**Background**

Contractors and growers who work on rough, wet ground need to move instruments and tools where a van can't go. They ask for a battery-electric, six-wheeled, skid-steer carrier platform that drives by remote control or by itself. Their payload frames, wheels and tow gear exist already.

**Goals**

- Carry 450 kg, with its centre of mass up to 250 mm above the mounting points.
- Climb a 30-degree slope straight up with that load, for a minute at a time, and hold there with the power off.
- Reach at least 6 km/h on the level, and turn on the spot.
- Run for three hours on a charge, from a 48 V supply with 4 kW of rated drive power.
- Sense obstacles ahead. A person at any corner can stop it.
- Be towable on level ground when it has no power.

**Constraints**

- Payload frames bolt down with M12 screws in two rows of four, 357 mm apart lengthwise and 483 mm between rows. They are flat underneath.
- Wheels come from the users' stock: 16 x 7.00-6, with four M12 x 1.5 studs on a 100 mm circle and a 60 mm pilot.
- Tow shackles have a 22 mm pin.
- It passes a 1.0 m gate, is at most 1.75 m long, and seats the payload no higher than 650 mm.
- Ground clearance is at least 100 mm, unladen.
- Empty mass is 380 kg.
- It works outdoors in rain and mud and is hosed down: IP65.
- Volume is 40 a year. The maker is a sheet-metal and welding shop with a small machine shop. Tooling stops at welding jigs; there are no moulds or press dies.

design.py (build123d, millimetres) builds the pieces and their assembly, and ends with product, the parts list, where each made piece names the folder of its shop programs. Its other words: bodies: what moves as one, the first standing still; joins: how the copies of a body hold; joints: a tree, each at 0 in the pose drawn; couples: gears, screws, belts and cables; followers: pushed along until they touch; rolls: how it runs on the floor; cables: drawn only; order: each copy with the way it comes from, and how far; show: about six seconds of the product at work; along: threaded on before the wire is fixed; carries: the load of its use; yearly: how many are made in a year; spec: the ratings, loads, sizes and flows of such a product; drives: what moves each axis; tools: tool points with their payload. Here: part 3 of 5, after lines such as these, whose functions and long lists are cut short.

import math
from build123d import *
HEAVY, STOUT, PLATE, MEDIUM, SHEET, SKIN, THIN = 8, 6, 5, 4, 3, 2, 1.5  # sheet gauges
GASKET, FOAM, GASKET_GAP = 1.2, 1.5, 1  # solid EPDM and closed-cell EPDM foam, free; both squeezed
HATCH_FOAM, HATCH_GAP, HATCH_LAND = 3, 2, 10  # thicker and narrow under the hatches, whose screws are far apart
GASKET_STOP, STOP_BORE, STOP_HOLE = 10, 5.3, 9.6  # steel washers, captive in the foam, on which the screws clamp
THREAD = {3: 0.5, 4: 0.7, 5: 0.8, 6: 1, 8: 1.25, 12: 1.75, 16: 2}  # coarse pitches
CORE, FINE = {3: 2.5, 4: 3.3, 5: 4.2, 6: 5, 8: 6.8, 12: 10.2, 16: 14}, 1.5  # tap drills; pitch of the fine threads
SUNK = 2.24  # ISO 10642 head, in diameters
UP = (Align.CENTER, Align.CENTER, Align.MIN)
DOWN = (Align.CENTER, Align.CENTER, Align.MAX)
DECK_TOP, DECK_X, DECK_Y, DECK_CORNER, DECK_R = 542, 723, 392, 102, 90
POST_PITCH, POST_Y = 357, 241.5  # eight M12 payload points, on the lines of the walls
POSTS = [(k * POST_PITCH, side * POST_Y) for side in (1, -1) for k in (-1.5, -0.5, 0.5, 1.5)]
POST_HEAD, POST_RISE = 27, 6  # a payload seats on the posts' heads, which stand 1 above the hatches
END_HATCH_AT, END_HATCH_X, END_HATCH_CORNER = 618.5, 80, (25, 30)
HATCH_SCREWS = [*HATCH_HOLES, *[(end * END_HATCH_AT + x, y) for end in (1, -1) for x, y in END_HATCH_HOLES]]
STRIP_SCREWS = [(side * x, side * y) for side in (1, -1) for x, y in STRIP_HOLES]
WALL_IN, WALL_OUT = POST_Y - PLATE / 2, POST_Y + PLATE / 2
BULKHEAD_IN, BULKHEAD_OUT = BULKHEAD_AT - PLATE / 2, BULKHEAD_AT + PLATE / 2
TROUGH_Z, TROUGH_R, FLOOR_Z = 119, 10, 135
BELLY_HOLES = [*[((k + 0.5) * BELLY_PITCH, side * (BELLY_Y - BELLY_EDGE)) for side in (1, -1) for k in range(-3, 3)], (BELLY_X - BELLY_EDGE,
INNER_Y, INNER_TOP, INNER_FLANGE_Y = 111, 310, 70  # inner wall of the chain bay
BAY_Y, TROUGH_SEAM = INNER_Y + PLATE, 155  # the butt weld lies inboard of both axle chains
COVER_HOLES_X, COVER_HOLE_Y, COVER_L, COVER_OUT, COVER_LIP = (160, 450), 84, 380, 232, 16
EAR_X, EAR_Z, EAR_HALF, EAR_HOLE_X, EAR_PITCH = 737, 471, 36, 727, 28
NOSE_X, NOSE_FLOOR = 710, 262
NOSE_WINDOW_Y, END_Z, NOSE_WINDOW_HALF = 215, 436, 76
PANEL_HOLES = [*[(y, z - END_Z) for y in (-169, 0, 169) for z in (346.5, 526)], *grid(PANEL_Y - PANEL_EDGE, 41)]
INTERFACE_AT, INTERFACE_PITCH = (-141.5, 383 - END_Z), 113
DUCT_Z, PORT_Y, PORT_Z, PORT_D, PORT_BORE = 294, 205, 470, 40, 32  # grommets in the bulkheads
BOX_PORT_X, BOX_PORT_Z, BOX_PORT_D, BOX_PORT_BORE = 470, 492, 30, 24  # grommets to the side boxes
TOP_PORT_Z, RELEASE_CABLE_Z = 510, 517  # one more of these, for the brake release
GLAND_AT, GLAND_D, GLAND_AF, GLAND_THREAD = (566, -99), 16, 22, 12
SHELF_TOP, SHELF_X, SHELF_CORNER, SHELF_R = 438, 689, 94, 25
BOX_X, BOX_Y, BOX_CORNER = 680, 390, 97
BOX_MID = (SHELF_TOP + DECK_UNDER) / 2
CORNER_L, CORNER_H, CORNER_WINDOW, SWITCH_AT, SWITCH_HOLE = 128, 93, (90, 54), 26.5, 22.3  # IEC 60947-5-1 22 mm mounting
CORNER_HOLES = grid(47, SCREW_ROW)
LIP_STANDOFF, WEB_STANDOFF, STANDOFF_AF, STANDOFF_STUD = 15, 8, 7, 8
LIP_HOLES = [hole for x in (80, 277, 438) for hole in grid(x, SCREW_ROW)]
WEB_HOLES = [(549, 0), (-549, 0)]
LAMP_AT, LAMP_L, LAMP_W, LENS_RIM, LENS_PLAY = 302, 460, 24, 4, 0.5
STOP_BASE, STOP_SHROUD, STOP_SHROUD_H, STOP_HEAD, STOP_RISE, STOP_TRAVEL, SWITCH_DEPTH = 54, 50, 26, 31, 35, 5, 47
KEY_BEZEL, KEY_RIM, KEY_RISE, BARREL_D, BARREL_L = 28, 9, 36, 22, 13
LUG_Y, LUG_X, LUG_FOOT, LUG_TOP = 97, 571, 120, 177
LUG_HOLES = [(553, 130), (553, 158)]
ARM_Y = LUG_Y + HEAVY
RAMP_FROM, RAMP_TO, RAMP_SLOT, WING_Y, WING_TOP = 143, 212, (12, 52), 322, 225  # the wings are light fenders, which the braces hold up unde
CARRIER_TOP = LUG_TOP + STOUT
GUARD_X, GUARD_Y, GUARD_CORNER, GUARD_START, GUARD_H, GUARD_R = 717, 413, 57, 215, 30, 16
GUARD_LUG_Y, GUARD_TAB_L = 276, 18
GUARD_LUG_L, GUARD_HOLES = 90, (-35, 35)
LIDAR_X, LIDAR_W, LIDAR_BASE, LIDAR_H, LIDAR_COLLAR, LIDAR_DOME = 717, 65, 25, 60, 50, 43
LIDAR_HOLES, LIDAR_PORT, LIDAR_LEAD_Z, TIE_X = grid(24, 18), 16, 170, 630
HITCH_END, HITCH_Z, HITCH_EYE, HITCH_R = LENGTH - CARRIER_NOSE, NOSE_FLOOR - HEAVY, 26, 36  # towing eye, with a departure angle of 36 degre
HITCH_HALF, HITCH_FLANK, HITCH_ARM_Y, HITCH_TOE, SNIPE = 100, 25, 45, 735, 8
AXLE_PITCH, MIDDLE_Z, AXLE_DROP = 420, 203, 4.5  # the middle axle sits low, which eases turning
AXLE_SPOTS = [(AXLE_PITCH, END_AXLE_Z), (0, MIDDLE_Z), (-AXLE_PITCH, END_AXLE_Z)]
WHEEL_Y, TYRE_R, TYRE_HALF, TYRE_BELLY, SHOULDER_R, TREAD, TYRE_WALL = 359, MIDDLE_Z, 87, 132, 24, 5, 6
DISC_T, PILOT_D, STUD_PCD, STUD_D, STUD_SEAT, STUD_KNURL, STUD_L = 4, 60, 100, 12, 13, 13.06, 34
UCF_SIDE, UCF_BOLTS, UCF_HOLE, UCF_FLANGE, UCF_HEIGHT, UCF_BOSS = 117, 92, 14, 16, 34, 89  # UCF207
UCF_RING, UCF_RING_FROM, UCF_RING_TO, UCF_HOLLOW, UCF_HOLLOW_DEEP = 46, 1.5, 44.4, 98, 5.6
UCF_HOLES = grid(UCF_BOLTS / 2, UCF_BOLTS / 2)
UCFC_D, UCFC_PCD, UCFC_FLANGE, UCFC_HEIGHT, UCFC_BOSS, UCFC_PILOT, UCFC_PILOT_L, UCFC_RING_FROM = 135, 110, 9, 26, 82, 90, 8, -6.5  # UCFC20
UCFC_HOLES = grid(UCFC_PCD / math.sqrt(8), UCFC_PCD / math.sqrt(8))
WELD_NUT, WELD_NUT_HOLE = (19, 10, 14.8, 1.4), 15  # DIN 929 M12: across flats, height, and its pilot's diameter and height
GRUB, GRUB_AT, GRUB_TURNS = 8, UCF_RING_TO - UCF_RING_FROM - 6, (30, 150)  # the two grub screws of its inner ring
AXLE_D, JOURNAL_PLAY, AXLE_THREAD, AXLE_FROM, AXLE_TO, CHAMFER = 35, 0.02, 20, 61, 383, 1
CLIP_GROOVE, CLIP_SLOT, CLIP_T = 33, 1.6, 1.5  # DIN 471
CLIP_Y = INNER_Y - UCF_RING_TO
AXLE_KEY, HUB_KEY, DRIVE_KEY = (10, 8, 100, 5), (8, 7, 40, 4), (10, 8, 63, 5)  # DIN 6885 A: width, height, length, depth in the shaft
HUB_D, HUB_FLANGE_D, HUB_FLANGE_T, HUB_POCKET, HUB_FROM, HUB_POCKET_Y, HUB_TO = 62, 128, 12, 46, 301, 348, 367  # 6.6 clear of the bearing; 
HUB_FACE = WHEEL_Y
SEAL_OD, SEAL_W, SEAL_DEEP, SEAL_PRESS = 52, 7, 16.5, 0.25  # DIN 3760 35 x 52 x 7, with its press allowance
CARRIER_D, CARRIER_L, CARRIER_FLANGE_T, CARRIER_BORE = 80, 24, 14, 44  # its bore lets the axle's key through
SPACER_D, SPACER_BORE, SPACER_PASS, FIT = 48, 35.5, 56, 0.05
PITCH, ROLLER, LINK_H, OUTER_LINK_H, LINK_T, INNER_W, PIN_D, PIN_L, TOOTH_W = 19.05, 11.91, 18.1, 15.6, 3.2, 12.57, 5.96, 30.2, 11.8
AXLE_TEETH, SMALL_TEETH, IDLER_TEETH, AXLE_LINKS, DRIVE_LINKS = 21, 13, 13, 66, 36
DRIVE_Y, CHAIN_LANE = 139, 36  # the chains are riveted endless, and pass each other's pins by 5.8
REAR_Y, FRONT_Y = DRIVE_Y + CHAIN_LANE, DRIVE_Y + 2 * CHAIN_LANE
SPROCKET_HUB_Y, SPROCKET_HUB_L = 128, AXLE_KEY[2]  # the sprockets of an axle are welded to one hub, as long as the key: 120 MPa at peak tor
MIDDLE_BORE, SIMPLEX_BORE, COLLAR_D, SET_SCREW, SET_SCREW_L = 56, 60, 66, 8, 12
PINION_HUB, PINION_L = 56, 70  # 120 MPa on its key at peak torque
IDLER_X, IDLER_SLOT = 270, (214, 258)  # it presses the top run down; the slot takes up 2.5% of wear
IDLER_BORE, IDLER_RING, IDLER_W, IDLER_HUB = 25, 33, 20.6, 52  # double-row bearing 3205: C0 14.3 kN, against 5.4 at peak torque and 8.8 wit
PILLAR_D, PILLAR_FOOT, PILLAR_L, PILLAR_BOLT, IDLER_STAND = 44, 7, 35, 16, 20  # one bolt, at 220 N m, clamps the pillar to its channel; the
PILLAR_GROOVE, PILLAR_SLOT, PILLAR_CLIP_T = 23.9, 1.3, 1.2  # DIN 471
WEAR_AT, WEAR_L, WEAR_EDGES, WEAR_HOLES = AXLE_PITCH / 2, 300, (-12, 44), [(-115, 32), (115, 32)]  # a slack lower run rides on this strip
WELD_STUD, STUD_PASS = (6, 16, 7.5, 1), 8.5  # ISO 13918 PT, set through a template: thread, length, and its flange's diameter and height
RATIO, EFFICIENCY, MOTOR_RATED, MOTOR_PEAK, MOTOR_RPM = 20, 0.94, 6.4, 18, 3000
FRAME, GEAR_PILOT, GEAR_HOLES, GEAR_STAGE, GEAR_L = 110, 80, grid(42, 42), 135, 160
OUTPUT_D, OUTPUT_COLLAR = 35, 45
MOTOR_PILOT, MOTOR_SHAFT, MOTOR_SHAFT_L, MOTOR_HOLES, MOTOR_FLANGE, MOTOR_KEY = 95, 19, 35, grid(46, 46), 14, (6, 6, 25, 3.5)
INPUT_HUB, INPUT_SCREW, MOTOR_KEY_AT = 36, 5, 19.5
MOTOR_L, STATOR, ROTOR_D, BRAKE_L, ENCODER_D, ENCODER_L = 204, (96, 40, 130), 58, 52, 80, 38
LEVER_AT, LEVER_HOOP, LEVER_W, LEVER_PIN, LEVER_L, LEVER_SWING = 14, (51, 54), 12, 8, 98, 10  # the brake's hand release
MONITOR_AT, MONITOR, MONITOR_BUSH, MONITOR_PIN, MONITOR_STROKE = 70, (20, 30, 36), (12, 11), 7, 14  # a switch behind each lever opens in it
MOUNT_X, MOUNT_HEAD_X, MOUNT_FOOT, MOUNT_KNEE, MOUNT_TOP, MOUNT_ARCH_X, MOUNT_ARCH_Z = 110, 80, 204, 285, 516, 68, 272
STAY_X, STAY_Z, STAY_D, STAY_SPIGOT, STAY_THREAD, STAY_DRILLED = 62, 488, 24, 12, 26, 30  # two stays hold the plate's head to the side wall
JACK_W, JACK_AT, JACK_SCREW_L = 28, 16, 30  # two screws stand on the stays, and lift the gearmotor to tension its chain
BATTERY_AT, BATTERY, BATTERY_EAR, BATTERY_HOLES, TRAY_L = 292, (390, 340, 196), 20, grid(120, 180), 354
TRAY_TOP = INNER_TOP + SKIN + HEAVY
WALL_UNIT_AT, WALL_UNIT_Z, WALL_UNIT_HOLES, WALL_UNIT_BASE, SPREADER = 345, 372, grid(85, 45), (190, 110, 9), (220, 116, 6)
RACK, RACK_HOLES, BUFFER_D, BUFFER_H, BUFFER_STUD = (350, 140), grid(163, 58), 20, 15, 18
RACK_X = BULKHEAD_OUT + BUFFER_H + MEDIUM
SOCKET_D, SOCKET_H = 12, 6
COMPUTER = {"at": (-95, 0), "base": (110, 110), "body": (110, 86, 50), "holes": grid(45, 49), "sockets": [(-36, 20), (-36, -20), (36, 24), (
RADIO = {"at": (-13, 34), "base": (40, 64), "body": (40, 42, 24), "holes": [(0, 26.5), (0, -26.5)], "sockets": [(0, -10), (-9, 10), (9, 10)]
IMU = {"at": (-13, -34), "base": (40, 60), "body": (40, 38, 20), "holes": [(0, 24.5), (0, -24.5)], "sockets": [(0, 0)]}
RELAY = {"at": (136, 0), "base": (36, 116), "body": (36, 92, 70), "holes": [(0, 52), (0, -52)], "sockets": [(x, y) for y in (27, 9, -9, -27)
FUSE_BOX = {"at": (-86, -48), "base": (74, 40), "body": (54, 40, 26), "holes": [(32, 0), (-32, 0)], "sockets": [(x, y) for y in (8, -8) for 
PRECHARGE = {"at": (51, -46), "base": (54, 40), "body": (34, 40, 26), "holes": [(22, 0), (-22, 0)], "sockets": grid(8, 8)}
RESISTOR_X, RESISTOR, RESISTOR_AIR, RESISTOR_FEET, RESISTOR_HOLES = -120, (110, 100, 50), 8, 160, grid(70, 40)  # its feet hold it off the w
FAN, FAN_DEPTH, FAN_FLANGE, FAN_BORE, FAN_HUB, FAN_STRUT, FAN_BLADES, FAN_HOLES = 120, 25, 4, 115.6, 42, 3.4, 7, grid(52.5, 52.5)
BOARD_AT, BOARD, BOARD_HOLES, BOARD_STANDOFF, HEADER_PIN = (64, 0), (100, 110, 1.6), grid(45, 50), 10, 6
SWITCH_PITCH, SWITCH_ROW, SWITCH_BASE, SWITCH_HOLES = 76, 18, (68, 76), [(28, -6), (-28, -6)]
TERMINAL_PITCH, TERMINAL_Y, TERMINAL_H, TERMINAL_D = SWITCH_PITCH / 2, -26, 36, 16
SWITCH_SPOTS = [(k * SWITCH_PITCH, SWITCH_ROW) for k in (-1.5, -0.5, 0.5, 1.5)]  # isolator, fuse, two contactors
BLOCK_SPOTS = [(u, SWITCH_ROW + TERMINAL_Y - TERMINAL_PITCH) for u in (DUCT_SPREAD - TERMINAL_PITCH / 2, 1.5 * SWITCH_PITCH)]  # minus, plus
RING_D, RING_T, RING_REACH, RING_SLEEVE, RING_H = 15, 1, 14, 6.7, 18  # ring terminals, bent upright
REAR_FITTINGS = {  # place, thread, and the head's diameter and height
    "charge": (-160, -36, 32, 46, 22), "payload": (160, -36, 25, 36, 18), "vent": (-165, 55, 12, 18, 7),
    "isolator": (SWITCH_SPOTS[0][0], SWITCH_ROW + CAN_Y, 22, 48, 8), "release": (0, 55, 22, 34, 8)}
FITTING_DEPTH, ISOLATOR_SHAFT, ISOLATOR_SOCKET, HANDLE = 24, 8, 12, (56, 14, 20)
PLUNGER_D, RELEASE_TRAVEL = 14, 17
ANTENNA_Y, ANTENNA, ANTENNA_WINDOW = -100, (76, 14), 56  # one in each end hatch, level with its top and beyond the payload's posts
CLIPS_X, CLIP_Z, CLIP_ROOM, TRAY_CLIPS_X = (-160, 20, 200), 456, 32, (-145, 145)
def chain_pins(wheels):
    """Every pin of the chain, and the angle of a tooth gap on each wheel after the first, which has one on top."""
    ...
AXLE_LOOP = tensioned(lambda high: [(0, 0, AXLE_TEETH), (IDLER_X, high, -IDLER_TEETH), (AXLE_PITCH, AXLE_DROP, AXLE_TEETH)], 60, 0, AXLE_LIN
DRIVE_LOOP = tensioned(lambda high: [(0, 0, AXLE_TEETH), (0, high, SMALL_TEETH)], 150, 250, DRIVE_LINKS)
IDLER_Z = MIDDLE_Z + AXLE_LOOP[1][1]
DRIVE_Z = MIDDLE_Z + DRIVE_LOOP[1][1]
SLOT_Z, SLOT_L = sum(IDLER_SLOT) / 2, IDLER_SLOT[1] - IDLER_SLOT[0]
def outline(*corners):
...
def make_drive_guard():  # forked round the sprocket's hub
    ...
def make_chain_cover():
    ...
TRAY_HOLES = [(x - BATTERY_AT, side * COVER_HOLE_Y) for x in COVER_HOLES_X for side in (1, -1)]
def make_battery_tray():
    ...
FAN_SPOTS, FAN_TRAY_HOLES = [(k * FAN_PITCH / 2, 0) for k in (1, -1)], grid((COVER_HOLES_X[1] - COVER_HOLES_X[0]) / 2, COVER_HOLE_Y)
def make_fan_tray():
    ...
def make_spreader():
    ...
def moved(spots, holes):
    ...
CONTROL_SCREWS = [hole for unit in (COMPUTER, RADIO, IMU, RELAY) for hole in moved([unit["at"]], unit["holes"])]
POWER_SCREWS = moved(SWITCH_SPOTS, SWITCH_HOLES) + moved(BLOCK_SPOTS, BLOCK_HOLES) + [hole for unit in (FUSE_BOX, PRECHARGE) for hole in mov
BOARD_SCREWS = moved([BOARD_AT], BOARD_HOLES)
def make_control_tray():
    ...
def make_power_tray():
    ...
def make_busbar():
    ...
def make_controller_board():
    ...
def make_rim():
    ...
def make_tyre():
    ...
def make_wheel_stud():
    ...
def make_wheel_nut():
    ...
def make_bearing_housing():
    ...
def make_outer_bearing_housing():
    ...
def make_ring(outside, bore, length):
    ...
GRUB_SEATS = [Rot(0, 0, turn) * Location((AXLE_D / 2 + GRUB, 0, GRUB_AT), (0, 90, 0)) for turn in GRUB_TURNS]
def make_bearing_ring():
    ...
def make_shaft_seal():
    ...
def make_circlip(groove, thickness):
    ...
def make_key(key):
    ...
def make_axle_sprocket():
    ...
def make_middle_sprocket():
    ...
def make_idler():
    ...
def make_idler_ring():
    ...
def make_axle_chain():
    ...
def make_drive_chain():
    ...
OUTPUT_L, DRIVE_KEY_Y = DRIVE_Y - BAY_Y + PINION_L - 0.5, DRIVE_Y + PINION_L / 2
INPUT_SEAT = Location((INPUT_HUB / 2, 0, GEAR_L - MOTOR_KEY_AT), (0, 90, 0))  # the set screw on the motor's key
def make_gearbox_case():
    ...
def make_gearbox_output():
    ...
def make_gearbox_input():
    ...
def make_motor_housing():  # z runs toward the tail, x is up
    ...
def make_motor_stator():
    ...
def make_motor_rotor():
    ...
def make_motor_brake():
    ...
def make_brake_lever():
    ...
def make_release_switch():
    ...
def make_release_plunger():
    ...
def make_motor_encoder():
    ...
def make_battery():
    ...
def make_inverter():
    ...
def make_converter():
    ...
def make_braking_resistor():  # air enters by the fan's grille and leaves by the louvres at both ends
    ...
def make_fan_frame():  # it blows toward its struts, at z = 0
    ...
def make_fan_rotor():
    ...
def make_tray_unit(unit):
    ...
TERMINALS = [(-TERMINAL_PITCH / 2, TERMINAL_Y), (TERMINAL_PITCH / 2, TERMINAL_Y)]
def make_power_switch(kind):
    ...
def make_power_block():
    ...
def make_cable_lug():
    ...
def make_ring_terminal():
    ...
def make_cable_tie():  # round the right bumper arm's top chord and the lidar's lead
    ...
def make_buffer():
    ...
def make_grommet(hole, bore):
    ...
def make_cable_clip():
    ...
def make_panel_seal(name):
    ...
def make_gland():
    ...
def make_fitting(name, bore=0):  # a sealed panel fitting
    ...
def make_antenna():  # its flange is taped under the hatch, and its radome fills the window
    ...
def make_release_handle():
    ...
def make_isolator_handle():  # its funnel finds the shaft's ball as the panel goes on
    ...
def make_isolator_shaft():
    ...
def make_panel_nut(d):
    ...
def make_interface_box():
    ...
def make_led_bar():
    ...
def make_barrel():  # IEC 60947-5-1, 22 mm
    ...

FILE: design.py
def make_stop_body():
    with BuildPart() as body:
        with BuildSketch(Plane.XY.offset(GASKET_GAP)):
            RectangleRounded(STOP_BASE, STOP_BASE, 20)
        extrude(amount=4 - GASKET_GAP)
        with BuildSketch(Plane.XY.offset(4)):
            RectangleRounded(STOP_SHROUD, STOP_SHROUD, 18)
        extrude(amount=STOP_SHROUD_H - 4, taper=11)
        with BuildSketch(Plane.XY.offset(STOP_SHROUD_H)):
            RectangleRounded(STOP_HEAD + 0.3, STOP_HEAD + 0.3, 9.15)
        extrude(amount=-10 - STOP_TRAVEL, mode=Mode.SUBTRACT)
        add(make_barrel())
    return body.part


def make_stop_head():
    with BuildPart() as head:
        with BuildSketch(Plane.XY.offset(STOP_SHROUD_H - 10)):
            RectangleRounded(STOP_HEAD, STOP_HEAD, 9)
        extrude(amount=STOP_RISE - STOP_SHROUD_H + 10)
        fillet(head.edges().group_by(Axis.Z)[-1], 2)
    return head.part


def make_contact_block():
    with BuildPart() as block:
        with Locations((0, 0, -9)):
            Box(29, 29, 10, align=DOWN)
            Hole(11, 4)
        with Locations((0, 0, -BARREL_L)):
            Box(20, 38, SWITCH_DEPTH - BARREL_L, align=DOWN)
            Box(2.8, 24, 3, align=UP)  # the rib that clocks it on the barrel
    return block.part


def make_key_switch():
    with BuildPart() as switch:
        with Locations((0, 0, GASKET_GAP)):
            Cylinder(KEY_BEZEL / 2, KEY_RIM - GASKET_GAP, align=UP)
        chamfer(switch.edges().group_by(Axis.Z)[-1], 1.5)
        add(make_barrel())
        with Locations((0, 0, KEY_RIM)):
            Hole(9 + FIT, KEY_RIM - 2)
    return switch.part


def make_switch_key():
    with BuildPart() as key:
        with Locations((0, 0, 2)):
            Cylinder(9, KEY_RIM - 1, align=UP)
        with BuildSketch(Plane.YZ):
            add(outline(*both_ways((5, KEY_RIM), (11, KEY_RIM + 8, 3), (11, KEY_RISE, 7))))
        extrude(amount=2.5, both=True)
    return key.part


def make_lidar_base():
    with BuildPart() as base:
        with BuildSketch():
            RectangleRounded(LIDAR_W, LIDAR_W, 6)
        extrude(amount=LIDAR_BASE)
        chamfer(base.edges().group_by(Axis.Z)[-1], 3)
        with BuildSketch(Plane.XY.offset(4)):  # cooling ribs on both flanks
            with GridLocations(6, LIDAR_W, 8, 2):
                Rectangle(2.5, 4)
        extrude(amount=LIDAR_BASE, mode=Mode.SUBTRACT)
        Cylinder(SOCKET_D / 2, THIN + STOUT, align=DOWN)
        with Locations(*LIDAR_HOLES):
            Cylinder(1.5, 8, align=UP, mode=Mode.SUBTRACT)
    return base.part


def make_lidar_collar():
    with BuildPart() as collar:
        Cone(LIDAR_COLLAR / 2, LIDAR_COLLAR / 2 - 2, 8, align=UP)
    return collar.part


def make_lidar_dome():
    high = LIDAR_H - LIDAR_BASE - 8
    with BuildPart() as dome:
        revolve(turned((0, 0), (LIDAR_DOME / 2, 0), (LIDAR_DOME / 2, high, LIDAR_DOME / 2 - 1), (0, high)), Axis.Z)
    return dome.part


# Bought: fasteners. A screw's origin is the face that bears on the work; its shank points down.

HEX_KEY = {3: 2.5, 4: 3, 5: 4, 6: 5, 8: 6, 12: 10, 16: 14}
BUTTON = {4: (7.6, 2.2, 2.5), 5: (9.5, 2.75, 3)}  # ISO 7380: head, height, key
CAP = {3: 5.5, 4: 7, 5: 8.5, 6: 10, 8: 13}  # ISO 4762 heads
HEXAGON = {8: (13, 5.3), 12: (18, 7.5), 16: (24, 10)}  # ISO 4017: across flats, height
FLANGE_HEAD = (16, 11.5, 26, 2.5)  # DIN 6921 M12: across flats, height, and the flange's diameter and height
LOCK_NUT = {4: (7, 3.2, 5), 6: (10, 5.2, 7), 20: (30, 14.9, 22)}  # ISO 10511 M4 and M6, ISO 10512 M20 x 1.5: across flats, hexagon, whole height
END_WASHER, HUB_WASHER = (44, 13.5, 4), (44, 21, 8)  # outside, bore, thickness: ISO 7094 M12, DIN 7349 M20
PILLAR_WASHER, STUD_WASHER = (40, 17, 6), (18, 6.4, 1.6)  # DIN 7349 M16, ISO 7093 M6
SPRING_WASHER, NYLON_WASHER = (18, 8.4, 2), (9, 4.3, 0.8)  # DIN 6796 M8, pressed flat; M4


def make_screw(kind, d, length):
    with BuildPart() as screw:
        Cylinder(d / 2, length, align=DOWN)
        chamfer(screw.edges().group_by(Axis.Z)[0], 0.1 * d)
        top, key = 0, HEX_KEY[d] * 0.7
        if kind == "ISO7380":
            head, top, key = BUTTON[d]
            with BuildSketch(Plane.XZ):
                with BuildLine():
                    Polyline((0.6 * key, top), (0, top), (0, 0), (head / 2, 0), (head / 2, 0.15 * top))
                    RadiusArc((0.6 * key, top), (head / 2, 0.15 * top), 0.55 * head)
                make_face()
            revolve(axis=Axis.Z)
        elif kind == "ISO4762":
            top, key = d, HEX_KEY[d]
            Cylinder(CAP[d] / 2, top, align=UP)
        elif kind == "ISO10642":
            Cone(d / 2, SUNK * d / 2, (SUNK - 1) * d / 2, align=DOWN)
        elif kind == "DIN6921":
            Cylinder(FLANGE_HEAD[2] / 2, FLANGE_HEAD[3], align=UP)
        if kind in ("ISO4017", "DIN6921"):
            flats, high = HEXAGON[d] if kind == "ISO4017" else FLANGE_HEAD[:2]
            with BuildSketch():
                RegularPolygon(flats / 2, 6, major_radius=False)
            extrude(amount=high)
        else:
            with BuildSketch(Plane.XY.offset(top)):
                RegularPolygon(key / 2, 6, major_radius=False)
            extrude(amount=-0.4 * d, mode=Mode.SUBTRACT)
    return screw.part


def make_lock_nut(d):
    flats, hexagon, high = LOCK_NUT[d]
    with BuildPart() as nut:
        with BuildSketch():
            RegularPolygon(flats / 2, 6, major_radius=False)
        extrude(amount=hexagon)
        with Locations((0, 0, hexagon)):
            Cone(0.47 * flats, 0.4 * flats, high - hexagon, align=UP)
        Hole(d / 2)
    return nut.part

def make_weld_nut():
    flats, high, pilot, pilot_high = WELD_NUT
    with BuildPart() as nut:
        with BuildSketch():
            RegularPolygon(flats / 2, 6, major_radius=False)
        extrude(amount=high)
        Cylinder(pilot / 2, pilot_high, align=DOWN)
        Hole(6)
    return nut.part


def make_weld_stud():
    d, length, flange, high = WELD_STUD
    with BuildPart() as stud:
        Cylinder(d / 2, length, align=UP)
        chamfer(stud.edges().group_by(Axis.Z)[-1], 0.1 * d)
        Cylinder(flange / 2, high, align=UP)
    return stud.part


def make_standoff(d, flats, length, stud):
    with BuildPart() as standoff:
        with BuildSketch():
            RegularPolygon(flats / 2, 6, major_radius=False)
        extrude(amount=length)
        Cylinder(d / 2, stud, align=DOWN)
        with Locations((0, 0, length)):
            Hole(d / 2, min(length - 1.5, 8))
    return standoff.part


# Where the copies stand

HERE, ABOUT = Location(), Rot(0, 0, 180)
SIDES = ENDS = [HERE, ABOUT]  # left, right; front, rear
HANDS = (1, -1)  # left, right
OVER = Rot(180, 0, 0)
SQUEEZE, FOAM_SQUEEZE, HATCH_SQUEEZE = (GASKET - GASKET_GAP) / 2, (FOAM - GASKET_GAP) / 2, (HATCH_FOAM - HATCH_GAP) / 2
SQUEEZED = Pos(0, 0, -SQUEEZE)


def facing(at, way, along=(1, 0, 0)):
    return Location(Plane(at, x_dir=along, z_dir=way))


def upright(y):
    """For a plate drawn in side view."""
    return facing((0, y, 0), (0, -1, 0))


def across(x, z=0):
    """For a plate drawn in front view."""
    return facing((x, 0, z), (1, 0, 0), (0, 1, 0))


def outward(hand, x, z, turn=90):
    """An axis across the vehicle: z points out from the centre plane, x at that angle above the heading."""
    return facing((x, 0, z), (0, hand, 0), (math.cos(math.radians(turn)), 0, math.sin(math.radians(turn))))


def on(places, spots, z=0, turn=HERE):
    return [place * Pos(x, y, z) * turn for place in places for x, y in spots]


def out(places, z, turn=HERE):
    return on(places, [(0, 0)], z, turn)


def nearest_gap(angle, teeth, to):
    return angle + round((to - angle) * teeth / 360) * 360 / teeth


IDLER_TURN, END_TURN = chain_pins(AXLE_LOOP)[1][:2]
END_TURN = nearest_gap(END_TURN, AXLE_TEETH, 270)
DRIVE_TURN = nearest_gap(chain_pins(DRIVE_LOOP)[1][0], SMALL_TEETH, 90)
AXLE_TURNS = (END_TURN, 90, 180 - END_TURN)  # of the keys: front, middle, rear
AXLES = [outward(hand, x, z, turn) for hand in HANDS for (x, z), turn in zip(AXLE_SPOTS, AXLE_TURNS)]
RIMS = [outward(hand, x, z, turn % 180) * Pos(0, 0, WHEEL_Y) for hand in HANDS for (x, z), turn in zip(AXLE_SPOTS, AXLE_TURNS)]
FRONT_AXLES, MIDDLE_AXLES, REAR_AXLES = AXLES[0::3], AXLES[1::3], AXLES[2::3]
SEATS = [facing((x, 0, z), (0, hand, 0), (-hand, 0, 0)) for hand in HANDS for x, z in AXLE_SPOTS]  # y is up
CARRIER_FACE = WALL_OUT + CARRIER_FLANGE_T
OUTER_BEARINGS, INNER_BEARINGS = out(SEATS, CARRIER_FACE), out(SEATS, INNER_Y, Rot(0, 180, 0))
BEARING_RINGS = out(OUTER_BEARINGS, UCFC_RING_FROM) + out(INNER_BEARINGS, UCF_RING_FROM)
SPROCKET_HUBS = out(AXLES, SPROCKET_HUB_Y)
SPROCKETS = out(FRONT_AXLES + MIDDLE_AXLES, FRONT_Y) + out(MIDDLE_AXLES + REAR_AXLES, REAR_Y)
KEY_TOP = AXLE_D / 2 + AXLE_KEY[1] - AXLE_KEY[3]
LOOPS = [(hand, end, y + TOOTH_W / 2) for end, y in ((1, FRONT_Y), (-1, REAR_Y)) for hand in HANDS]  # left and right front, left and right rear
IDLERS = [outward(hand, end * IDLER_X, IDLER_Z, 90 + end * (IDLER_TURN - 90)) for hand, end, _ in LOOPS]
IDLER_PLANES = [place * Pos(0, 0, y) for place, (*_, y) in zip(IDLERS, LOOPS)]
PILLARS = out(IDLER_PLANES, -IDLER_STAND)
CHANNELS = [facing((end * IDLER_X, hand * (y - IDLER_STAND), SLOT_Z), (0, -hand, 0), (hand, 0, 0)) for hand, end, y in LOOPS]
WEAR_STRIPS = [facing((end * WEAR_AT, hand * y, TROUGH_Z + PLATE), (0, 0, 1), (-hand * end, 0, 0)) for hand, end, y in LOOPS]
AXLE_CHAINS = [facing((0, hand * y, MIDDLE_Z), (0, -end, 0), (end, 0, 0)) for hand, end, y in LOOPS]
DRIVE_CHAINS = [facing((0, hand * (DRIVE_Y + TOOTH_W / 2), MIDDLE_Z), (0, -1, 0)) for hand in HANDS]
OUTPUTS = [outward(hand, 0, DRIVE_Z, DRIVE_TURN) for hand in HANDS]
GEARBOXES = [facing((0, hand * BAY_Y, DRIVE_Z), (0, hand, 0)) for hand in HANDS]
MOTOR_Y = BAY_Y - FRAME / 2
MOTORS = [facing((-GEAR_L, hand * MOTOR_Y, DRIVE_Z), (-1, 0, 0), (0, 0, 1)) for hand in HANDS]
MOUNTS = [facing((0, hand * (BAY_Y + HEAVY), DRIVE_Z), (0, hand, 0), (-hand, 0, 0)) for hand in HANDS]
LEVERS = out(MOTORS, MOTOR_L + LEVER_AT)
MONITORS = on(MOTORS, [(MONITOR_AT, 0)], MOTOR_L + BRAKE_L)
JACK_BARS = [side * Pos(0, BAY_Y + HEAVY, MOUNT_TOP) for side in SIDES]
COVER_AT = sum(COVER_HOLES_X) / 2
COVERS = [side * Pos(hand * end * COVER_AT, 0, INNER_TOP) for end in (1, -1) for hand, side in zip(HANDS, SIDES)]
FAN_PLACE = Pos(-COVER_AT, 0, INNER_TOP + SKIN)
FANS = on([FAN_PLACE], FAN_SPOTS, 0, OVER)
BATTERY_PLACE = Pos(BATTERY_AT, 0, TRAY_TOP)
WALL_UNITS = [facing((end * WALL_UNIT_AT, hand * WALL_IN, WALL_UNIT_Z), (0, -hand, 0), (hand, 0, 0)) for end in (-1, 1) for hand in HANDS]  # inverters, converters
INVERTERS, CONVERTERS = out(WALL_UNITS[:2], SPREADER[2]), out(WALL_UNITS[2:], SPREADER[2])
RESISTORS = [facing((RESISTOR_X, hand * WALL_IN, WALL_UNIT_Z), (0, -hand, 0), (hand, 0, 0)) for hand in HANDS]
WELD_STUDS = on(WEAR_STRIPS, WEAR_HOLES) + on(RESISTORS, RESISTOR_HOLES)
STUD_WASHERS = on(WEAR_STRIPS, WEAR_HOLES, PLATE) + on(RESISTORS, RESISTOR_HOLES, SHEET)
BULKHEADS = [end * across(BULKHEAD_IN) for end in ENDS]
RACKS = CONTROL_RACK, POWER_RACK = [end * across(RACK_X, END_Z) for end in ENDS]
BOARD_PLACE = CONTROL_RACK * Pos(*BOARD_AT, BOARD_STANDOFF)
SWITCHES, POWER_BLOCKS = on([POWER_RACK], SWITCH_SPOTS), on([POWER_RACK], BLOCK_SPOTS)
TERMINAL_SPOTS = moved(SWITCH_SPOTS, TERMINALS) + moved(BLOCK_SPOTS, [(TERMINAL_PITCH / 2, 0)])
BUSBARS = [*on([POWER_RACK], [(k * SWITCH_PITCH, SWITCH_ROW + TERMINAL_Y) for k in (-1, 0, 1)], TERMINAL_H),
           POWER_RACK * Pos(TERMINAL_SPOTS[-1][0], TERMINAL_SPOTS[-1][1] + TERMINAL_PITCH / 2, TERMINAL_H) * Rot(0, 0, 90)]
LUGS = on([POWER_RACK], [TERMINAL_SPOTS[0], TERMINAL_SPOTS[-2]], TERMINAL_H)
TAPS = {3: -90, 8: 0, 9: -90, 5: -90, 7: -90}  # the terminals that take a ring, and its way: the fuse box's supply, return and payload feed; precharge in and out
RINGS = [POWER_RACK * Pos(*TERMINAL_SPOTS[k], TERMINAL_H + SHEET) * Rot(0, 0, turn) for k, turn in TAPS.items()]
TERMINAL_TOPS = [POWER_RACK * Pos(u, v, TERMINAL_H + SHEET + RING_T * (k in TAPS)) for k, (u, v) in enumerate(TERMINAL_SPOTS)]
PANELS = FRONT_PANEL, REAR_PANEL = [end * across(NOSE_X + GASKET_GAP, END_Z) for end in ENDS]
FITTINGS = {name: REAR_PANEL * Pos(u, v, SHEET) for name, (u, v, *_) in REAR_FITTINGS.items()}
INTERFACE = FRONT_PANEL * Pos(*INTERFACE_AT) * OVER
CORNER_WAYS = [(1, -1), (1, 1), (-1, -1), (-1, 1)]  # front right, front left, rear right, rear left
CORNERS = [Location(corner_face(end, hand, BOX_MID)) for end, hand in CORNER_WAYS]
BOX_PORTS = [*[facing((end * BOX_PORT_X, hand * WALL_IN, BOX_PORT_Z), (0, hand, 0)) for end, hand in CORNER_WAYS], BULKHEADS[1] * Pos(0, TOP_PORT_Z)]
CORNER_OUT = GASKET_GAP + SKIN
STOPS, KEY = on(CORNERS, [(-SWITCH_AT, 0)], CORNER_OUT), CORNERS[0] * Pos(SWITCH_AT, 0, CORNER_OUT)
FLANKS = [side * facing((0, BOX_Y, BOX_MID), (0, 1, 0), (-1, 0, 0)) for side in SIDES]
LAMPS = [flank * turn * Pos(LAMP_AT, 0) for flank in FLANKS for turn in (HERE, ABOUT)]
HATCH_Z = DECK_TOP + HATCH_GAP
BELLY = Pos(0, 0, FLOOR_Z) * OVER
END_HATCHES = [Pos(end * END_HATCH_AT, 0, 0) for end in (1, -1)]
ANTENNAS = on(END_HATCHES, [(0, ANTENNA_Y)], HATCH_Z)
LIDAR = Pos(LIDAR_X, 0, CARRIER_TOP + THIN)
GLAND = Pos(*GLAND_AT, NOSE_FLOOR) * OVER
GUARD_Z = WING_TOP - STOUT - GUARD_H / 2
GUARD_LUGS = on([across(GUARD_BACK, GUARD_Z)], [(hand * GUARD_LUG_Y, 0) for hand in HANDS])
POST_TOP = DECK_TOP + POST_RISE
CLIPS = [facing((x, hand * WALL_IN, CLIP_Z), (0, -hand, 0)) for hand in HANDS for x in CLIPS_X] + on([BATTERY_PLACE], [(x, 0) for x in TRAY_CLIPS_X], -HEAVY, OVER)

SCREWS = {  # standard, thread, length, places
    "Payload screw": ("ISO4026", 12, 12, on([HERE], POSTS, POST_TOP - CHAMFER)),  # they blank the threads
    "Hatch screw": ("ISO10642", 4, 10, on([HERE], HATCH_SCREWS, HATCH_Z + SHEET)),
    "Belly screw": ("ISO7380", 4, 8, on([BELLY], BELLY_HOLES, GASKET_GAP + SHEET)),
    "Strip screw": ("ISO7380", 5, 8, on([HERE], STRIP_SCREWS, DECK_TOP + SKIN)),
    "Panel screw": ("ISO7380", 4, 10, on(PANELS, PANEL_HOLES, SHEET) + on([FRONT_PANEL], INTERFACE_HOLES, SHEET + NYLON_WASHER[2])),
    "Corner screw": ("ISO7380", 4, 8, on(CORNERS, CORNER_HOLES, CORNER_OUT)),
    "Light screw": ("ISO7380", 4, 6, on(FLANKS, LIP_HOLES, LIP_STANDOFF + THIN) + on(FLANKS, WEB_HOLES, WEB_STANDOFF + THIN)),
    "Bumper screw": ("ISO4017", 8, 12, [facing((x, hand * (ARM_Y + MEDIUM), z), (0, hand, 0)) for hand in HANDS for x, z in LUG_HOLES]),
    "Guard screw": ("ISO4762", 6, 12, on(GUARD_LUGS, [(y, 0) for y in GUARD_HOLES], -STOUT, OVER)),
    "Brace screw": ("ISO4762", 5, 10, [facing((x, hand * (WALL_OUT + HEAVY - SHEET), z), (0, hand, 0)) for hand in HANDS for x, z in EAR_HOLES]),
    "Lidar screw": ("ISO4762", 3, 12, on([LIDAR], LIDAR_HOLES, -THIN - STOUT, OVER)),
    "Bearing bolt": ("DIN6921", 12, 30, on(INNER_BEARINGS, UCF_HOLES, UCF_FLANGE)),
    "Outer bearing bolt": ("DIN6921", 12, 20, on(OUTER_BEARINGS, UCFC_HOLES, UCFC_FLANGE)),
    "Grub screw": ("ISO4026", GRUB, GRUB, [ring * seat for ring in BEARING_RINGS for seat in GRUB_SEATS]),
    "Set screw": ("ISO4026", SET_SCREW, SET_SCREW_L, on(SPROCKET_HUBS, [(KEY_TOP + SET_SCREW_L, 0)], SET_SCREW_AT, Rot(0, 90, 0))),
    "Pillar bolt": ("ISO4017", PILLAR_BOLT, 35, out(PILLARS, -PLATE - PILLAR_WASHER[2], OVER)),
    "Gearbox screw": ("ISO10642", 8, 20, on(MOUNTS, GEAR_HOLES)),
    "Motor screw": ("ISO4762", 8, 30, on(MOTORS, MOTOR_HOLES, MOTOR_FLANGE)),
    "Input screw": ("ISO4026", INPUT_SCREW, 6, [shaft * INPUT_SEAT for shaft in out(MOTORS, -GEAR_L)]),
    "Sprocket bolt": ("ISO4017", 12, 25, out(OUTPUTS, DRIVE_Y + PINION_L + END_WASHER[2])),
    "Mount bolt": ("DIN6921", 12, 30, on(MOUNTS, MOUNT_SPOTS, -HEAVY - PLATE, OVER)),  # at 100 N m, on faces left free of paint
    "Stay bolt": ("DIN6921", 12, 30, on(MOUNTS, STAY_SPOTS, -HEAVY, OVER)),
    "Jack screw": ("ISO4017", 8, JACK_SCREW_L, on(JACK_BARS, JACK_HOLES, STAY_Z + STAY_D / 2 + JACK_SCREW_L - MOUNT_TOP)),
    "Drive guard screw": ("ISO7380", 4, 10, on(JACK_BARS, DRIVE_GUARD_HOLES, SKIN)),
    "Cover screw": ("ISO7380", 5, 10, on([FAN_PLACE], FAN_TRAY_HOLES, SKIN)),
    "Fan screw": ("ISO7380", 4, 12, on([FAN_PLACE], moved(FAN_SPOTS, FAN_HOLES), SKIN)),
    "Tray screw": ("ISO10642", 5, 16, on([BATTERY_PLACE], TRAY_HOLES)),
    "Battery screw": ("ISO4762", 6, 12, on([BATTERY_PLACE], BATTERY_HOLES, PLATE)),
    "Wall unit screw": ("ISO4762", 5, 20, on(WALL_UNITS, WALL_UNIT_HOLES, SPREADER[2] + WALL_UNIT_BASE[2])),
    "Unit screw": ("ISO4762", 4, 8, on([CONTROL_RACK], CONTROL_SCREWS, SHEET) + on([POWER_RACK], POWER_SCREWS, SHEET)),
    "Board screw": ("ISO4762", 3, 6, on([BOARD_PLACE], BOARD_HOLES, BOARD[2])),
    "Terminal screw": ("ISO4017", 8, 16, out(TERMINAL_TOPS, SPRING_WASHER[2])),
}


def at(places, piece):
    return [place * piece for place in places]


def screws(name):
    *size, places = SCREWS[name]
    return at(places, make_screw(*size))


if __name__ == "__main__":
    assembly = Compound(children=[
        Pos(0, 0, FLOOR_Z) * make_floor(),  # Floor-1
        *at([side * Pos(0, INNER_Y, 0) for side in SIDES], make_inner_wall()),  # Inner wall
        *at([side * Pos(0, WALL_OUT, 0) for side in SIDES], make_side_wall()),  # Side wall
        *at(on(SEATS, UCF_HOLES, BAY_Y) + on(MOUNTS, MOUNT_SPOTS), make_weld_nut()),  # Weld nut
        *at(OUTER_BEARINGS, make_seal_carrier()),  # Seal carrier
        *at(CHANNELS[:2], make_front_channel()),  # Front channel
        *at(CHANNELS[2:], make_rear_channel()),  # Rear channel
        *at(WELD_STUDS, make_weld_stud()),  # Weld stud
        *at(STUD_WASHERS, make_ring(*STUD_WASHER)),  # Stud washer
        *at(out(STUD_WASHERS, STUD_WASHER[2]), make_lock_nut(6)),  # Stud nut
        *at(WEAR_STRIPS, make_wear_strip()),  # Wear strip
        *at(on(MOUNTS, STAY_SPOTS, 0, OVER), make_stay()),  # Stay
        *at(BULKHEADS, make_bulkhead()),  # Bulkhead
        *at([end * upright(hand * POST_Y) for end in ENDS for hand in HANDS], make_cheek()),  # Cheek
        HERE * make_front_nose(),  # Front nose-1
        ABOUT * make_rear_nose(),  # Rear nose-1
        *at([upright(hand * (LUG_Y + HEAVY / 2)) for hand in HANDS], make_lug()),  # Lug
        *at(on([HERE], POSTS, POST_TOP), make_payload_post()),  # Payload post
        Pos(0, 0, DECK_TOP) * make_deck(),  # Deck-1
        *at(out(SIDES, SHELF_TOP), make_shelf()),  # Shelf
        *at(out(SIDES, BOX_MID), make_box_wall()),  # Box wall
        BELLY * Pos(0, 0, -FOAM_SQUEEZE) * make_belly_gasket(),  # Belly gasket-1
        BELLY * Pos(0, 0, GASKET_GAP) * make_belly_cover(),  # Belly cover-1
        *at(on([BELLY], BELLY_HOLES), make_ring(GASKET_STOP, STOP_BORE, GASKET_GAP)),  # Belly stop
        *at(on([HERE], HATCH_SCREWS, DECK_TOP), make_ring(GASKET_STOP, STOP_BORE, HATCH_GAP)),  # Hatch stop
        *at(on(PANELS, PANEL_HOLES, -GASKET_GAP), make_ring(GASKET_STOP, STOP_BORE, GASKET_GAP)),  # Panel stop
        *at(on(CORNERS, CORNER_HOLES), make_ring(GASKET_STOP, STOP_BORE, GASKET_GAP)),  # Corner stop
        Pos(0, 0, DECK_TOP - HATCH_SQUEEZE) * make_hatch_gasket(),  # Hatch gasket-1
        Pos(0, 0, HATCH_Z) * make_hatch(),  # Hatch-1
        *at([Pos(k * POST_PITCH / 2, 0, HATCH_Z) for k in (1, -1)], make_stiffener()),  # Stiffener
        *at(out(END_HATCHES, DECK_TOP - HATCH_SQUEEZE), make_end_hatch_gasket()),  # End hatch gasket
        *at(out(END_HATCHES, HATCH_Z), make_end_hatch()),  # End hatch
        *at(out(END_HATCHES, HATCH_Z + SHEET), make_hatch_skin()),  # Hatch skin
        *at(ANTENNAS, make_antenna()),  # Antenna
        *at(out(SIDES, DECK_TOP), make_edge_strip()),  # Edge strip
        *at(out(PANELS, -GASKET_GAP - FOAM_SQUEEZE), make_panel_gasket()),  # Panel gasket
        FRONT_PANEL * make_front_panel(),  # Front panel-1
        REAR_PANEL * make_rear_panel(),  # Rear panel-1
        *at(out(CORNERS, -FOAM_SQUEEZE), make_corner_gasket()),  # Corner gasket
        CORNERS[0] * Pos(0, 0, GASKET_GAP) * make_key_panel(),  # Key panel-1
        *at(out(CORNERS[1:], GASKET_GAP), make_corner_panel()),  # Corner panel
        *at(STOPS, make_stop_body()),  # Stop body
        *at(STOPS, make_stop_head()),  # Stop head
        *at(out(STOPS, -SKIN), make_panel_nut(22)),  # Stop nut
        *at(STOPS, make_contact_block()),  # Stop contacts
        KEY * make_key_switch(),  # Key switch-1
        KEY * make_switch_key(),  # Switch key-1
        KEY * Pos(0, 0, -SKIN) * make_panel_nut(22),  # Key nut-1
        KEY * make_contact_block(),  # Key contacts-1
        *at(on(FLANKS, LIP_HOLES), make_standoff(4, STANDOFF_AF, LIP_STANDOFF, STANDOFF_STUD)),  # Lip standoff
        *at(on(FLANKS, WEB_HOLES), make_standoff(4, STANDOFF_AF, WEB_STANDOFF, STANDOFF_STUD)),  # Web standoff
        *at(out(LAMPS, GASKET_GAP), make_led_bar()),  # LED bar
        *at(LAMPS, make_lens_gasket()),  # Lens gasket
        *at(out(LAMPS, GASKET_GAP), make_lens()),  # Lens
        *at(out(FLANKS, WEB_STANDOFF), make_light_panel()),  # Light panel
        *at(out(FLANKS, WEB_STANDOFF + THIN), make_name_plate()),  # Name plate
        *at([upright(hand * (ARM_Y + MEDIUM / 2)) for hand in HANDS], make_bumper_arm()),  # Bumper arm
        Pos(0, 0, CARRIER_TOP) * make_bumper_carrier(),  # Bumper carrier-1
        *at([Pos(0, 0, GUARD_Z) * turn for turn in (HERE, OVER)], make_guard()),  # Guard
        *at(GUARD_LUGS, make_guard_lug()),  # Guard lug
        *at([Pos(EAR_HOLE_X, 0, 0) * side for side in SIDES], make_wing_brace()),  # Wing brace
        LIDAR * Pos(0, 0, -THIN) * make_lidar_shim(),  # Lidar shim-1
        Pos(TIE_X, 0, 0) * make_cable_tie(),  # Cable tie-1
        LIDAR * make_lidar_base(),  # Lidar base-1
        LIDAR * Pos(0, 0, LIDAR_BASE) * make_lidar_collar(),  # Lidar collar-1
        LIDAR * Pos(0, 0, LIDAR_BASE + 8) * make_lidar_dome(),  # Lidar dome-1
        *at([ABOUT * upright(hand * HITCH_ARM_Y) for hand in HANDS], make_hitch_arm()),  # Hitch arm
        ABOUT * Pos(0, 0, HITCH_Z) * make_hitch_plate(),  # Hitch plate-1
        *at(RIMS, make_tyre()),  # Tyre
        *at(RIMS, make_rim()),  # Rim
        *at(out(AXLES, HUB_FROM), make_hub()),  # Hub
        *at(on(AXLES, STUD_SPOTS, HUB_FACE - HUB_FLANGE_T), make_wheel_stud()),  # Wheel stud
        *at(on(AXLES, STUD_SPOTS, HUB_FACE + DISC_T), make_wheel_nut()),  # Wheel nut
        *at(out(AXLES, AXLE_FROM), make_axle()),  # Axle
        *at(on(AXLES, [(AXLE_D / 2 - AXLE_KEY[3], 0)], AXLE_KEY_Y), make_key(AXLE_KEY)),  # Axle key
        *at(on(AXLES, [(SEAT_D / 2 - HUB_KEY[3], 0)], HUB_KEY_Y), make_key(HUB_KEY)),  # Hub key
        *at(out(AXLES, HUB_POCKET_Y), make_ring(*HUB_WASHER)),  # Hub washer
        *at(out(AXLES, HUB_POCKET_Y + HUB_WASHER[2]), make_lock_nut(AXLE_THREAD)),  # Hub nut
        *at(out(AXLES, CLIP_Y), make_circlip(CLIP_GROOVE, CLIP_T)),  # Circlip
        *at(INNER_BEARINGS, make_bearing_housing()),  # Bearing housing
        *at(BEARING_RINGS[len(AXLES):], make_bearing_ring()),  # Bearing ring
        *at(OUTER_BEARINGS, make_outer_bearing_housing()),  # Outer bearing housing
        *at(BEARING_RINGS[:len(AXLES)], make_bearing_ring()),  # Outer bearing ring
        *at(out(OUTER_BEARINGS, -SEAL_DEEP), make_shaft_seal()),  # Shaft seal
        *at(out(AXLES, SPACER_FROM), make_axle_spacer()),  # Axle spacer
        *at(SPROCKET_HUBS, make_sprocket_hub()),  # Sprocket hub
        *at(SPROCKETS, make_axle_sprocket()),  # Axle sprocket
        *at(out(MIDDLE_AXLES, DRIVE_Y), make_middle_sprocket()),  # Middle sprocket
        *at(AXLE_CHAINS, make_axle_chain()),  # Axle chain
        *at(DRIVE_CHAINS, make_drive_chain()),  # Drive chain
        *at(PILLARS, make_idler_pillar()),  # Idler pillar
        *at(IDLER_PLANES, make_idler()),  # Idler
        *at(out(IDLER_PLANES, -IDLER_W / 2), make_idler_ring()),  # Idler ring

        *at(out(PILLARS, PILLAR_CLIP, OVER), make_circlip(PILLAR_GROOVE, PILLAR_CLIP_T)),  # Idler circlip
        *at(out(PILLARS, -PLATE, OVER), make_ring(*PILLAR_WASHER)),  # Pillar washer
        *at(MOUNTS, make_motor_plate()),  # Motor plate
        *at(JACK_BARS, make_jack_bar()),  # Jack bar
        *at(GEARBOXES, make_gearbox_case()),  # Gearbox case
        *at(out(OUTPUTS, BAY_Y), make_gearbox_output()),  # Gearbox output
        *at(out(MOTORS, -GEAR_L), make_gearbox_input()),  # Gearbox input
        *at(on(OUTPUTS, [(OUTPUT_D / 2 - DRIVE_KEY[3], 0)], DRIVE_KEY_Y), make_key(DRIVE_KEY)),  # Drive key
        *at(out(OUTPUTS, DRIVE_Y), make_drive_sprocket()),  # Drive sprocket
        *at(out(OUTPUTS, DRIVE_Y + PINION_L), make_ring(*END_WASHER)),  # End washer
        *at(MOTORS, make_motor_housing()),  # Motor housing
        *at(out(MOTORS, STATOR[1]), make_motor_stator()),  # Motor stator
        *at(MOTORS, make_motor_rotor()),  # Motor rotor
        *at(out(MOTORS, MOTOR_L), make_motor_brake()),  # Motor brake
        *at(out(MOTORS, MOTOR_L + BRAKE_L), make_motor_encoder()),  # Motor encoder
        *at(LEVERS, make_brake_lever()),  # Brake lever
        *at(MONITORS, make_release_switch()),  # Release switch
        *at(MONITORS, make_release_plunger()),  # Release plunger
        *at(out(MONITORS, -MEDIUM), make_panel_nut(MONITOR_BUSH[0])),  # Switch nut
        *at(JACK_BARS, make_drive_guard()),  # Drive guard
        *at(COVERS, make_chain_cover()),  # Chain cover
        FAN_PLACE * make_fan_tray(),  # Fan tray-1
        *at(FANS, make_fan_frame()),  # Fan frame
        *at(FANS, make_fan_rotor()),  # Fan rotor
        *at(on([FAN_PLACE], moved(FAN_SPOTS, FAN_HOLES), -FAN_FLANGE, OVER), make_lock_nut(4)),  # Fan nut
        BATTERY_PLACE * make_battery_tray(),  # Battery tray-1
        BATTERY_PLACE * make_battery(),  # Battery-1
        *at(WALL_UNITS, make_spreader()),  # Spreader
        *at(INVERTERS, make_inverter()),  # Inverter
        *at(RESISTORS, make_braking_resistor()),  # Braking resistor
        CONVERTERS[0] * make_converter(),  # Converter 24 V-1
        CONVERTERS[1] * make_converter(),  # Converter 12 V-1
        *at(on(BULKHEADS, BUFFER_SPOTS, PLATE), make_buffer()),  # Buffer
        *at(on(BULKHEADS, BUFFER_SPOTS, 0, OVER), make_lock_nut(6)),  # Buffer nut
        *at(on(RACKS, RACK_HOLES), make_lock_nut(6)),  # Tray nut
        CONTROL_RACK * make_control_tray(),  # Control tray-1
        CONTROL_RACK * Pos(*COMPUTER["at"]) * make_tray_unit(COMPUTER),  # Computer-1
        CONTROL_RACK * Pos(*RADIO["at"]) * make_tray_unit(RADIO),  # Radio-1
        CONTROL_RACK * Pos(*IMU["at"]) * make_tray_unit(IMU),  # Inertial unit-1
        CONTROL_RACK * Pos(*RELAY["at"]) * make_tray_unit(RELAY),  # Safety relay-1
        *at(on([CONTROL_RACK], BOARD_SCREWS), make_standoff(3, 5.5, BOARD_STANDOFF, 6)),  # Board standoff
        BOARD_PLACE * make_controller_board(),  # Controller board-1
        POWER_RACK * make_power_tray(),  # Power tray-1
        SWITCHES[0] * make_power_switch("isolator"),  # Isolator-1
        SWITCHES[1] * make_power_switch("fuse"),  # Main fuse-1
        *at(SWITCHES[2:], make_power_switch("contactor")),  # Contactor
        *at(POWER_BLOCKS, make_power_block()),  # Power block
        POWER_RACK * Pos(*FUSE_BOX["at"]) * make_tray_unit(FUSE_BOX),  # Fuse box-1
        POWER_RACK * Pos(*PRECHARGE["at"]) * make_tray_unit(PRECHARGE),  # Precharge unit-1
        *at(BUSBARS, make_busbar()),  # Busbar
        *at(LUGS, make_cable_lug()),  # Cable lug
        *at(RINGS, make_ring_terminal()),  # Ring terminal
        *at(TERMINAL_TOPS, make_ring(*SPRING_WASHER)),  # Spring washer
        FITTINGS["charge"] * make_fitting("charge"),  # Charging socket-1
        FITTINGS["charge"] * Pos(0, 0, -SHEET) * make_panel_nut(REAR_FITTINGS["charge"][2]),  # Charging socket nut-1
        FITTINGS["payload"] * make_fitting("payload"),  # Payload socket-1
        FITTINGS["payload"] * Pos(0, 0, -SHEET) * make_panel_nut(REAR_FITTINGS["payload"][2]),  # Payload socket nut-1
        FITTINGS["vent"] * make_fitting("vent"),  # Vent-1
        FITTINGS["vent"] * Pos(0, 0, -SHEET) * make_panel_nut(REAR_FITTINGS["vent"][2]),  # Fitting nut-1
        FITTINGS["isolator"] * make_fitting("isolator", ISOLATOR_SHAFT),  # Isolator bezel-1
        FITTINGS["isolator"] * Pos(0, 0, -SHEET) * make_panel_nut(22),  # Isolator nut-1
        FITTINGS["isolator"] * make_isolator_handle(),  # Isolator handle-1
        FITTINGS["isolator"] * make_isolator_shaft(),  # Isolator shaft-1
        FITTINGS["release"] * make_fitting("release", PLUNGER_D),  # Release body-1
        FITTINGS["release"] * Pos(0, 0, -SHEET) * make_panel_nut(22),  # Release nut-1
        FITTINGS["release"] * make_release_handle(),  # Release handle-1
        FITTINGS["release"] * SQUEEZED * make_panel_seal("Release seal"),  # Release seal-1
        *at(out(STOPS, -SQUEEZE), make_panel_seal("Stop seal")),  # Stop seal
        KEY * SQUEEZED * make_panel_seal("Key seal"),  # Key seal-1
        GLAND * SQUEEZED * make_panel_seal("Gland seal"),  # Gland seal-1
        FITTINGS["charge"] * SQUEEZED * make_panel_seal("Charge seal"),  # Charge seal-1
        FITTINGS["payload"] * SQUEEZED * make_panel_seal("Payload seal"),  # Payload seal-1
        FITTINGS["vent"] * SQUEEZED * make_panel_seal("Vent seal"),  # Vent seal-1
        FITTINGS["isolator"] * SQUEEZED * make_panel_seal("Isolator seal"),  # Isolator seal-1
        INTERFACE * make_interface_box(),  # Lidar interface-1
        *at(on([FRONT_PANEL], INTERFACE_HOLES, SHEET), make_ring(*NYLON_WASHER)),  # Interface seal
        GLAND * make_gland(),  # Gland-1
        GLAND * Pos(0, 0, -MEDIUM) * make_panel_nut(GLAND_D),  # Gland nut-1
        *at(on(BULKHEADS, BULKHEAD_PORTS), make_grommet(PORT_D, PORT_BORE)),  # Bulkhead grommet
        *at(BOX_PORTS, make_grommet(BOX_PORT_D, BOX_PORT_BORE)),  # Box grommet
        *at(CLIPS, make_cable_clip()),  # Cable clip
        *screws("Payload screw"),  # Payload screw
        *screws("Hatch screw"),  # Hatch screw
        *screws("Belly screw"),  # Belly screw
        *screws("Strip screw"),  # Strip screw
        *screws("Panel screw"),  # Panel screw
        *screws("Corner screw"),  # Corner screw
        *screws("Light screw"),  # Light screw
        *screws("Bumper screw"),  # Bumper screw
        *screws("Guard screw"),  # Guard screw
        *screws("Brace screw"),  # Brace screw
        *screws("Lidar screw"),  # Lidar screw
        *screws("Bearing bolt"),  # Bearing bolt
        *screws("Outer bearing bolt"),  # Outer bearing bolt
        *screws("Grub screw"),  # Grub screw
        *screws("Set screw"),  # Set screw
        *screws("Pillar bolt"),  # Pillar bolt
        *screws("Gearbox screw"),  # Gearbox screw
        *screws("Motor screw"),  # Motor screw
        *screws("Input screw"),  # Input screw
        *screws("Sprocket bolt"),  # Sprocket bolt
        *screws("Mount bolt"),  # Mount bolt
        *screws("Stay bolt"),  # Stay bolt
        *screws("Jack screw"),  # Jack screw
        *screws("Drive guard screw"),  # Drive guard screw
        *screws("Cover screw"),  # Cover screw
        *screws("Tray screw"),  # Tray screw
        *screws("Battery screw"),  # Battery screw
        *screws("Wall unit screw"),  # Wall unit screw
        *screws("Fan screw"),  # Fan screw
        *screws("Unit screw"),  # Unit screw
        *screws("Board screw"),  # Board screw
        *screws("Terminal screw"),  # Terminal screw
    ])

# The product

GREY, ORANGE, BLACK, ZINC, BLACKENED = "#b9b8b8 paint", "#f09a00 paint", "black paint", "zinc steel", "blackened steel"
STEEL, MILD_STEEL, SHEET_ALLOY, EPDM = "structural steel S355", "mild steel S235", "aluminium 5052-H32", "rubber EPDM"
HAND_NAMES = ("left", "right")
WHEELS = [f"{hand} {end} wheel" for hand in HAND_NAMES for end in ("front", "middle", "rear")]
IDLER_NAMES = [f"{hand} {end} idler" for end in ("front", "rear") for hand in HAND_NAMES]
STOP_NAMES = [f"{end} {hand} stop" for end in ("front", "rear") for hand in reversed(HAND_NAMES)]
FAN_NAMES, KEY_ON, KEY_RESET = ("front fan", "rear fan"), 90, 120
WHEEL_SPROCKETS = [[1], [3, 5], [7], [2], [4, 6], [8]]  # the axle chains' sprockets on each axle
LOOP_ENDS = [(1, 3, 1), (4, 4, 2), (3, 5, 7), (6, 6, 8)]  # each axle chain's wheel, its driving and its driven sprocket
X, Y, Z = Vector(1, 0, 0), Vector(0, 1, 0), Vector(0, 0, 1)
GEARING = RATIO * AXLE_TEETH / SMALL_TEETH


def listed(vector):
    return [round(value, 4) for value in vector]


def made(material, finish, *names):
    return {name: {"folder": name.lower().replace(" ", "_"), "material": material, "finish": finish} for name in names}


def unit(name, material, **parts):
    """The parts of one bought unit, each with its finish, its grams and its threads."""
    return {part.replace("_", " "): {"bought": name, "material": material, "finish": finish, "grams": grams, **({"threads": threads} if threads else {})}
            for part, (finish, grams, *threads) in parts.items()}


def tapped(d, spots, start, end, pitch=None, male=False):
    return [{"male": male, "d": d, "pitch": pitch or THREAD[d], "from": [x, y, start], "to": [x, y, end]} for x, y in spots]


def male(d, start, end, pitch=None):
    return tapped(d, [(0, 0)], start, end, pitch, male=True)[0]


def female(d, start, end, pitch=None):
    return tapped(d, [(0, 0)], start, end, pitch)[0]


def radial_thread(d, turn, outer, inner, z):
    start, end = [listed(Vector(r, 0, z).rotate(Axis.Z, turn)) for r in (outer, inner)]
    return {"male": False, "d": d, "pitch": THREAD[d], "from": start, "to": end}


def bought_screw(kind, d, length):
    if kind != "DIN6921":
        return {"bought": f"{kind} M{d}x{length}", "finish": BLACKENED}
    return {"bought": f"hex flange bolt M{d} x {length}, class 10.9, DIN 6921", "material": "steel", "finish": BLACKENED, "grams": round(25 + 0.75 * length), "threads": [male(d, 0, -length)]}


def standoff_threads(d, length, stud):
    return male(d, 0, -stud), female(d, length, length - min(length - 1.5, 8))


def sealing_washer(bore, outside):
    return {"bought": f"flat sealing washer {bore} x {outside} x {GASKET}", "material": EPDM, "finish": "black rubber", "grams": round((outside**2 - bore**2) * GASKET / 1000, 1)}


def fitting_thread(name):
    return male(REAR_FITTINGS[name][2], 0, -FITTING_DEPTH, FINE)


def copies(name, *numbers):
    return [f"{name}-{number}" for number in numbers]


def every(name, count=None):
    return copies(name, *range(1, (count or len(SCREWS[name][3])) + 1))


def share(name, index, size):
    """The copies of a piece that belong to the index-th of several like assemblies."""
    return copies(name, *range((index - 1) * size + 1, index * size + 1))


def alike(index, *names):
    return [f"{name}-{index}" for name in names]


def resistor_fixings(name, side):
    """The wear strips' studs, washers and nuts come first, and then the resistors'."""
    return share(name, 2 + side, len(RESISTOR_HOLES))


def sprockets_of(axle):
    """The sprockets of an axle in the order of welding, each with the end of the hub that it goes on from."""
    plates = [(f"Axle sprocket-{k}", 1 if k <= len(SPROCKETS) / 2 else -1) for k in WHEEL_SPROCKETS[axle - 1]]
    return plates + [(f"Middle sprocket-{(axle + 2) // 3}", -1)] * (axle % 3 == 2)


GRUB_THREADS = [radial_thread(GRUB, turn, UCF_RING / 2, AXLE_D / 2, GRUB_AT) for turn in GRUB_TURNS]
PIECES = {
    **made(STEEL, GREY, "Floor", "Inner wall", "Side wall", "Seal carrier", "Front channel", "Rear channel", "Stay", "Bulkhead", "Cheek", "Front nose", "Rear nose", "Lug", "Deck", "Shelf", "Box wall",
           "Hatch", "Stiffener", "End hatch", "Belly cover", "Bumper arm", "Bumper carrier", "Guard lug", "Hitch arm", "Hitch plate", "Battery tray"),
    **made(STEEL, BLACK, "Guard", "Wing brace"),
    **made(STEEL, BLACKENED, "Payload post"),
    **made(STEEL, "steel", "Sprocket hub"),
    **made(STEEL, ZINC, "Idler pillar", "Motor plate", "Jack bar"),
    **made(MILD_STEEL, ZINC, "Axle spacer", "Control tray", "Power tray"),
    **made(SHEET_ALLOY, GREY, "Front panel", "Rear panel", "Key panel", "Corner panel", "Light panel"),
    **made(SHEET_ALLOY, ORANGE, "Edge strip"),
    **made(SHEET_ALLOY, "anodised aluminium", "Name plate", "Lidar shim"),
    **made(SHEET_ALLOY, "aluminium", "Drive guard", "Chain cover", "Fan tray", "Spreader"),
    **made("foam", "black rubber", "Hatch gasket", "End hatch gasket", "Belly gasket", "Panel gasket", "Corner gasket"),  # closed-cell EPDM
    **made("foam", "white rubber", "Lens gasket"),  # closed-cell acrylic foam tape
    **made("acetal (POM)", "black plastic", "Wear strip"),
    **made("PC", "#b9b8b8 plastic", "Hatch skin"),
    **made("acrylic", "white plastic", "Lens"),
    **made("alloy steel 42CrMo4", BLACKENED, "Axle"),
    **made("steel C45", BLACKENED, "Hub", "Drive sprocket"),
    **made("copper", "tin", "Busbar"),
    **made("FR4", "green", "Controller board"),
    # Screws are class 10.9, black zinc plated. But for those on terminals, all screws and standoffs in tapped holes
    # go in with a sealing threadlocker, which locks them and closes the holes that pass through the hull
    **{name: bought_screw(*size) for name, (*size, _) in SCREWS.items()},
    **{name: {"bought": "ISO7040 M6", "finish": ZINC} for name in ("Buffer nut", "Tray nut", "Stud nut")},
    "Fan nut": {"bought": "ISO10511 M4", "finish": ZINC},
    **unit("large washer ISO7093 M6, 18 x 1.6", "steel", Stud_washer=(ZINC, 2.8)),
    **unit("weld stud M6 x 16, ISO 13918 PT, steel 4.8, copper plated", MILD_STEEL, Weld_stud=("copper plated steel", 3, male(6, 2, WELD_STUD[1]))),
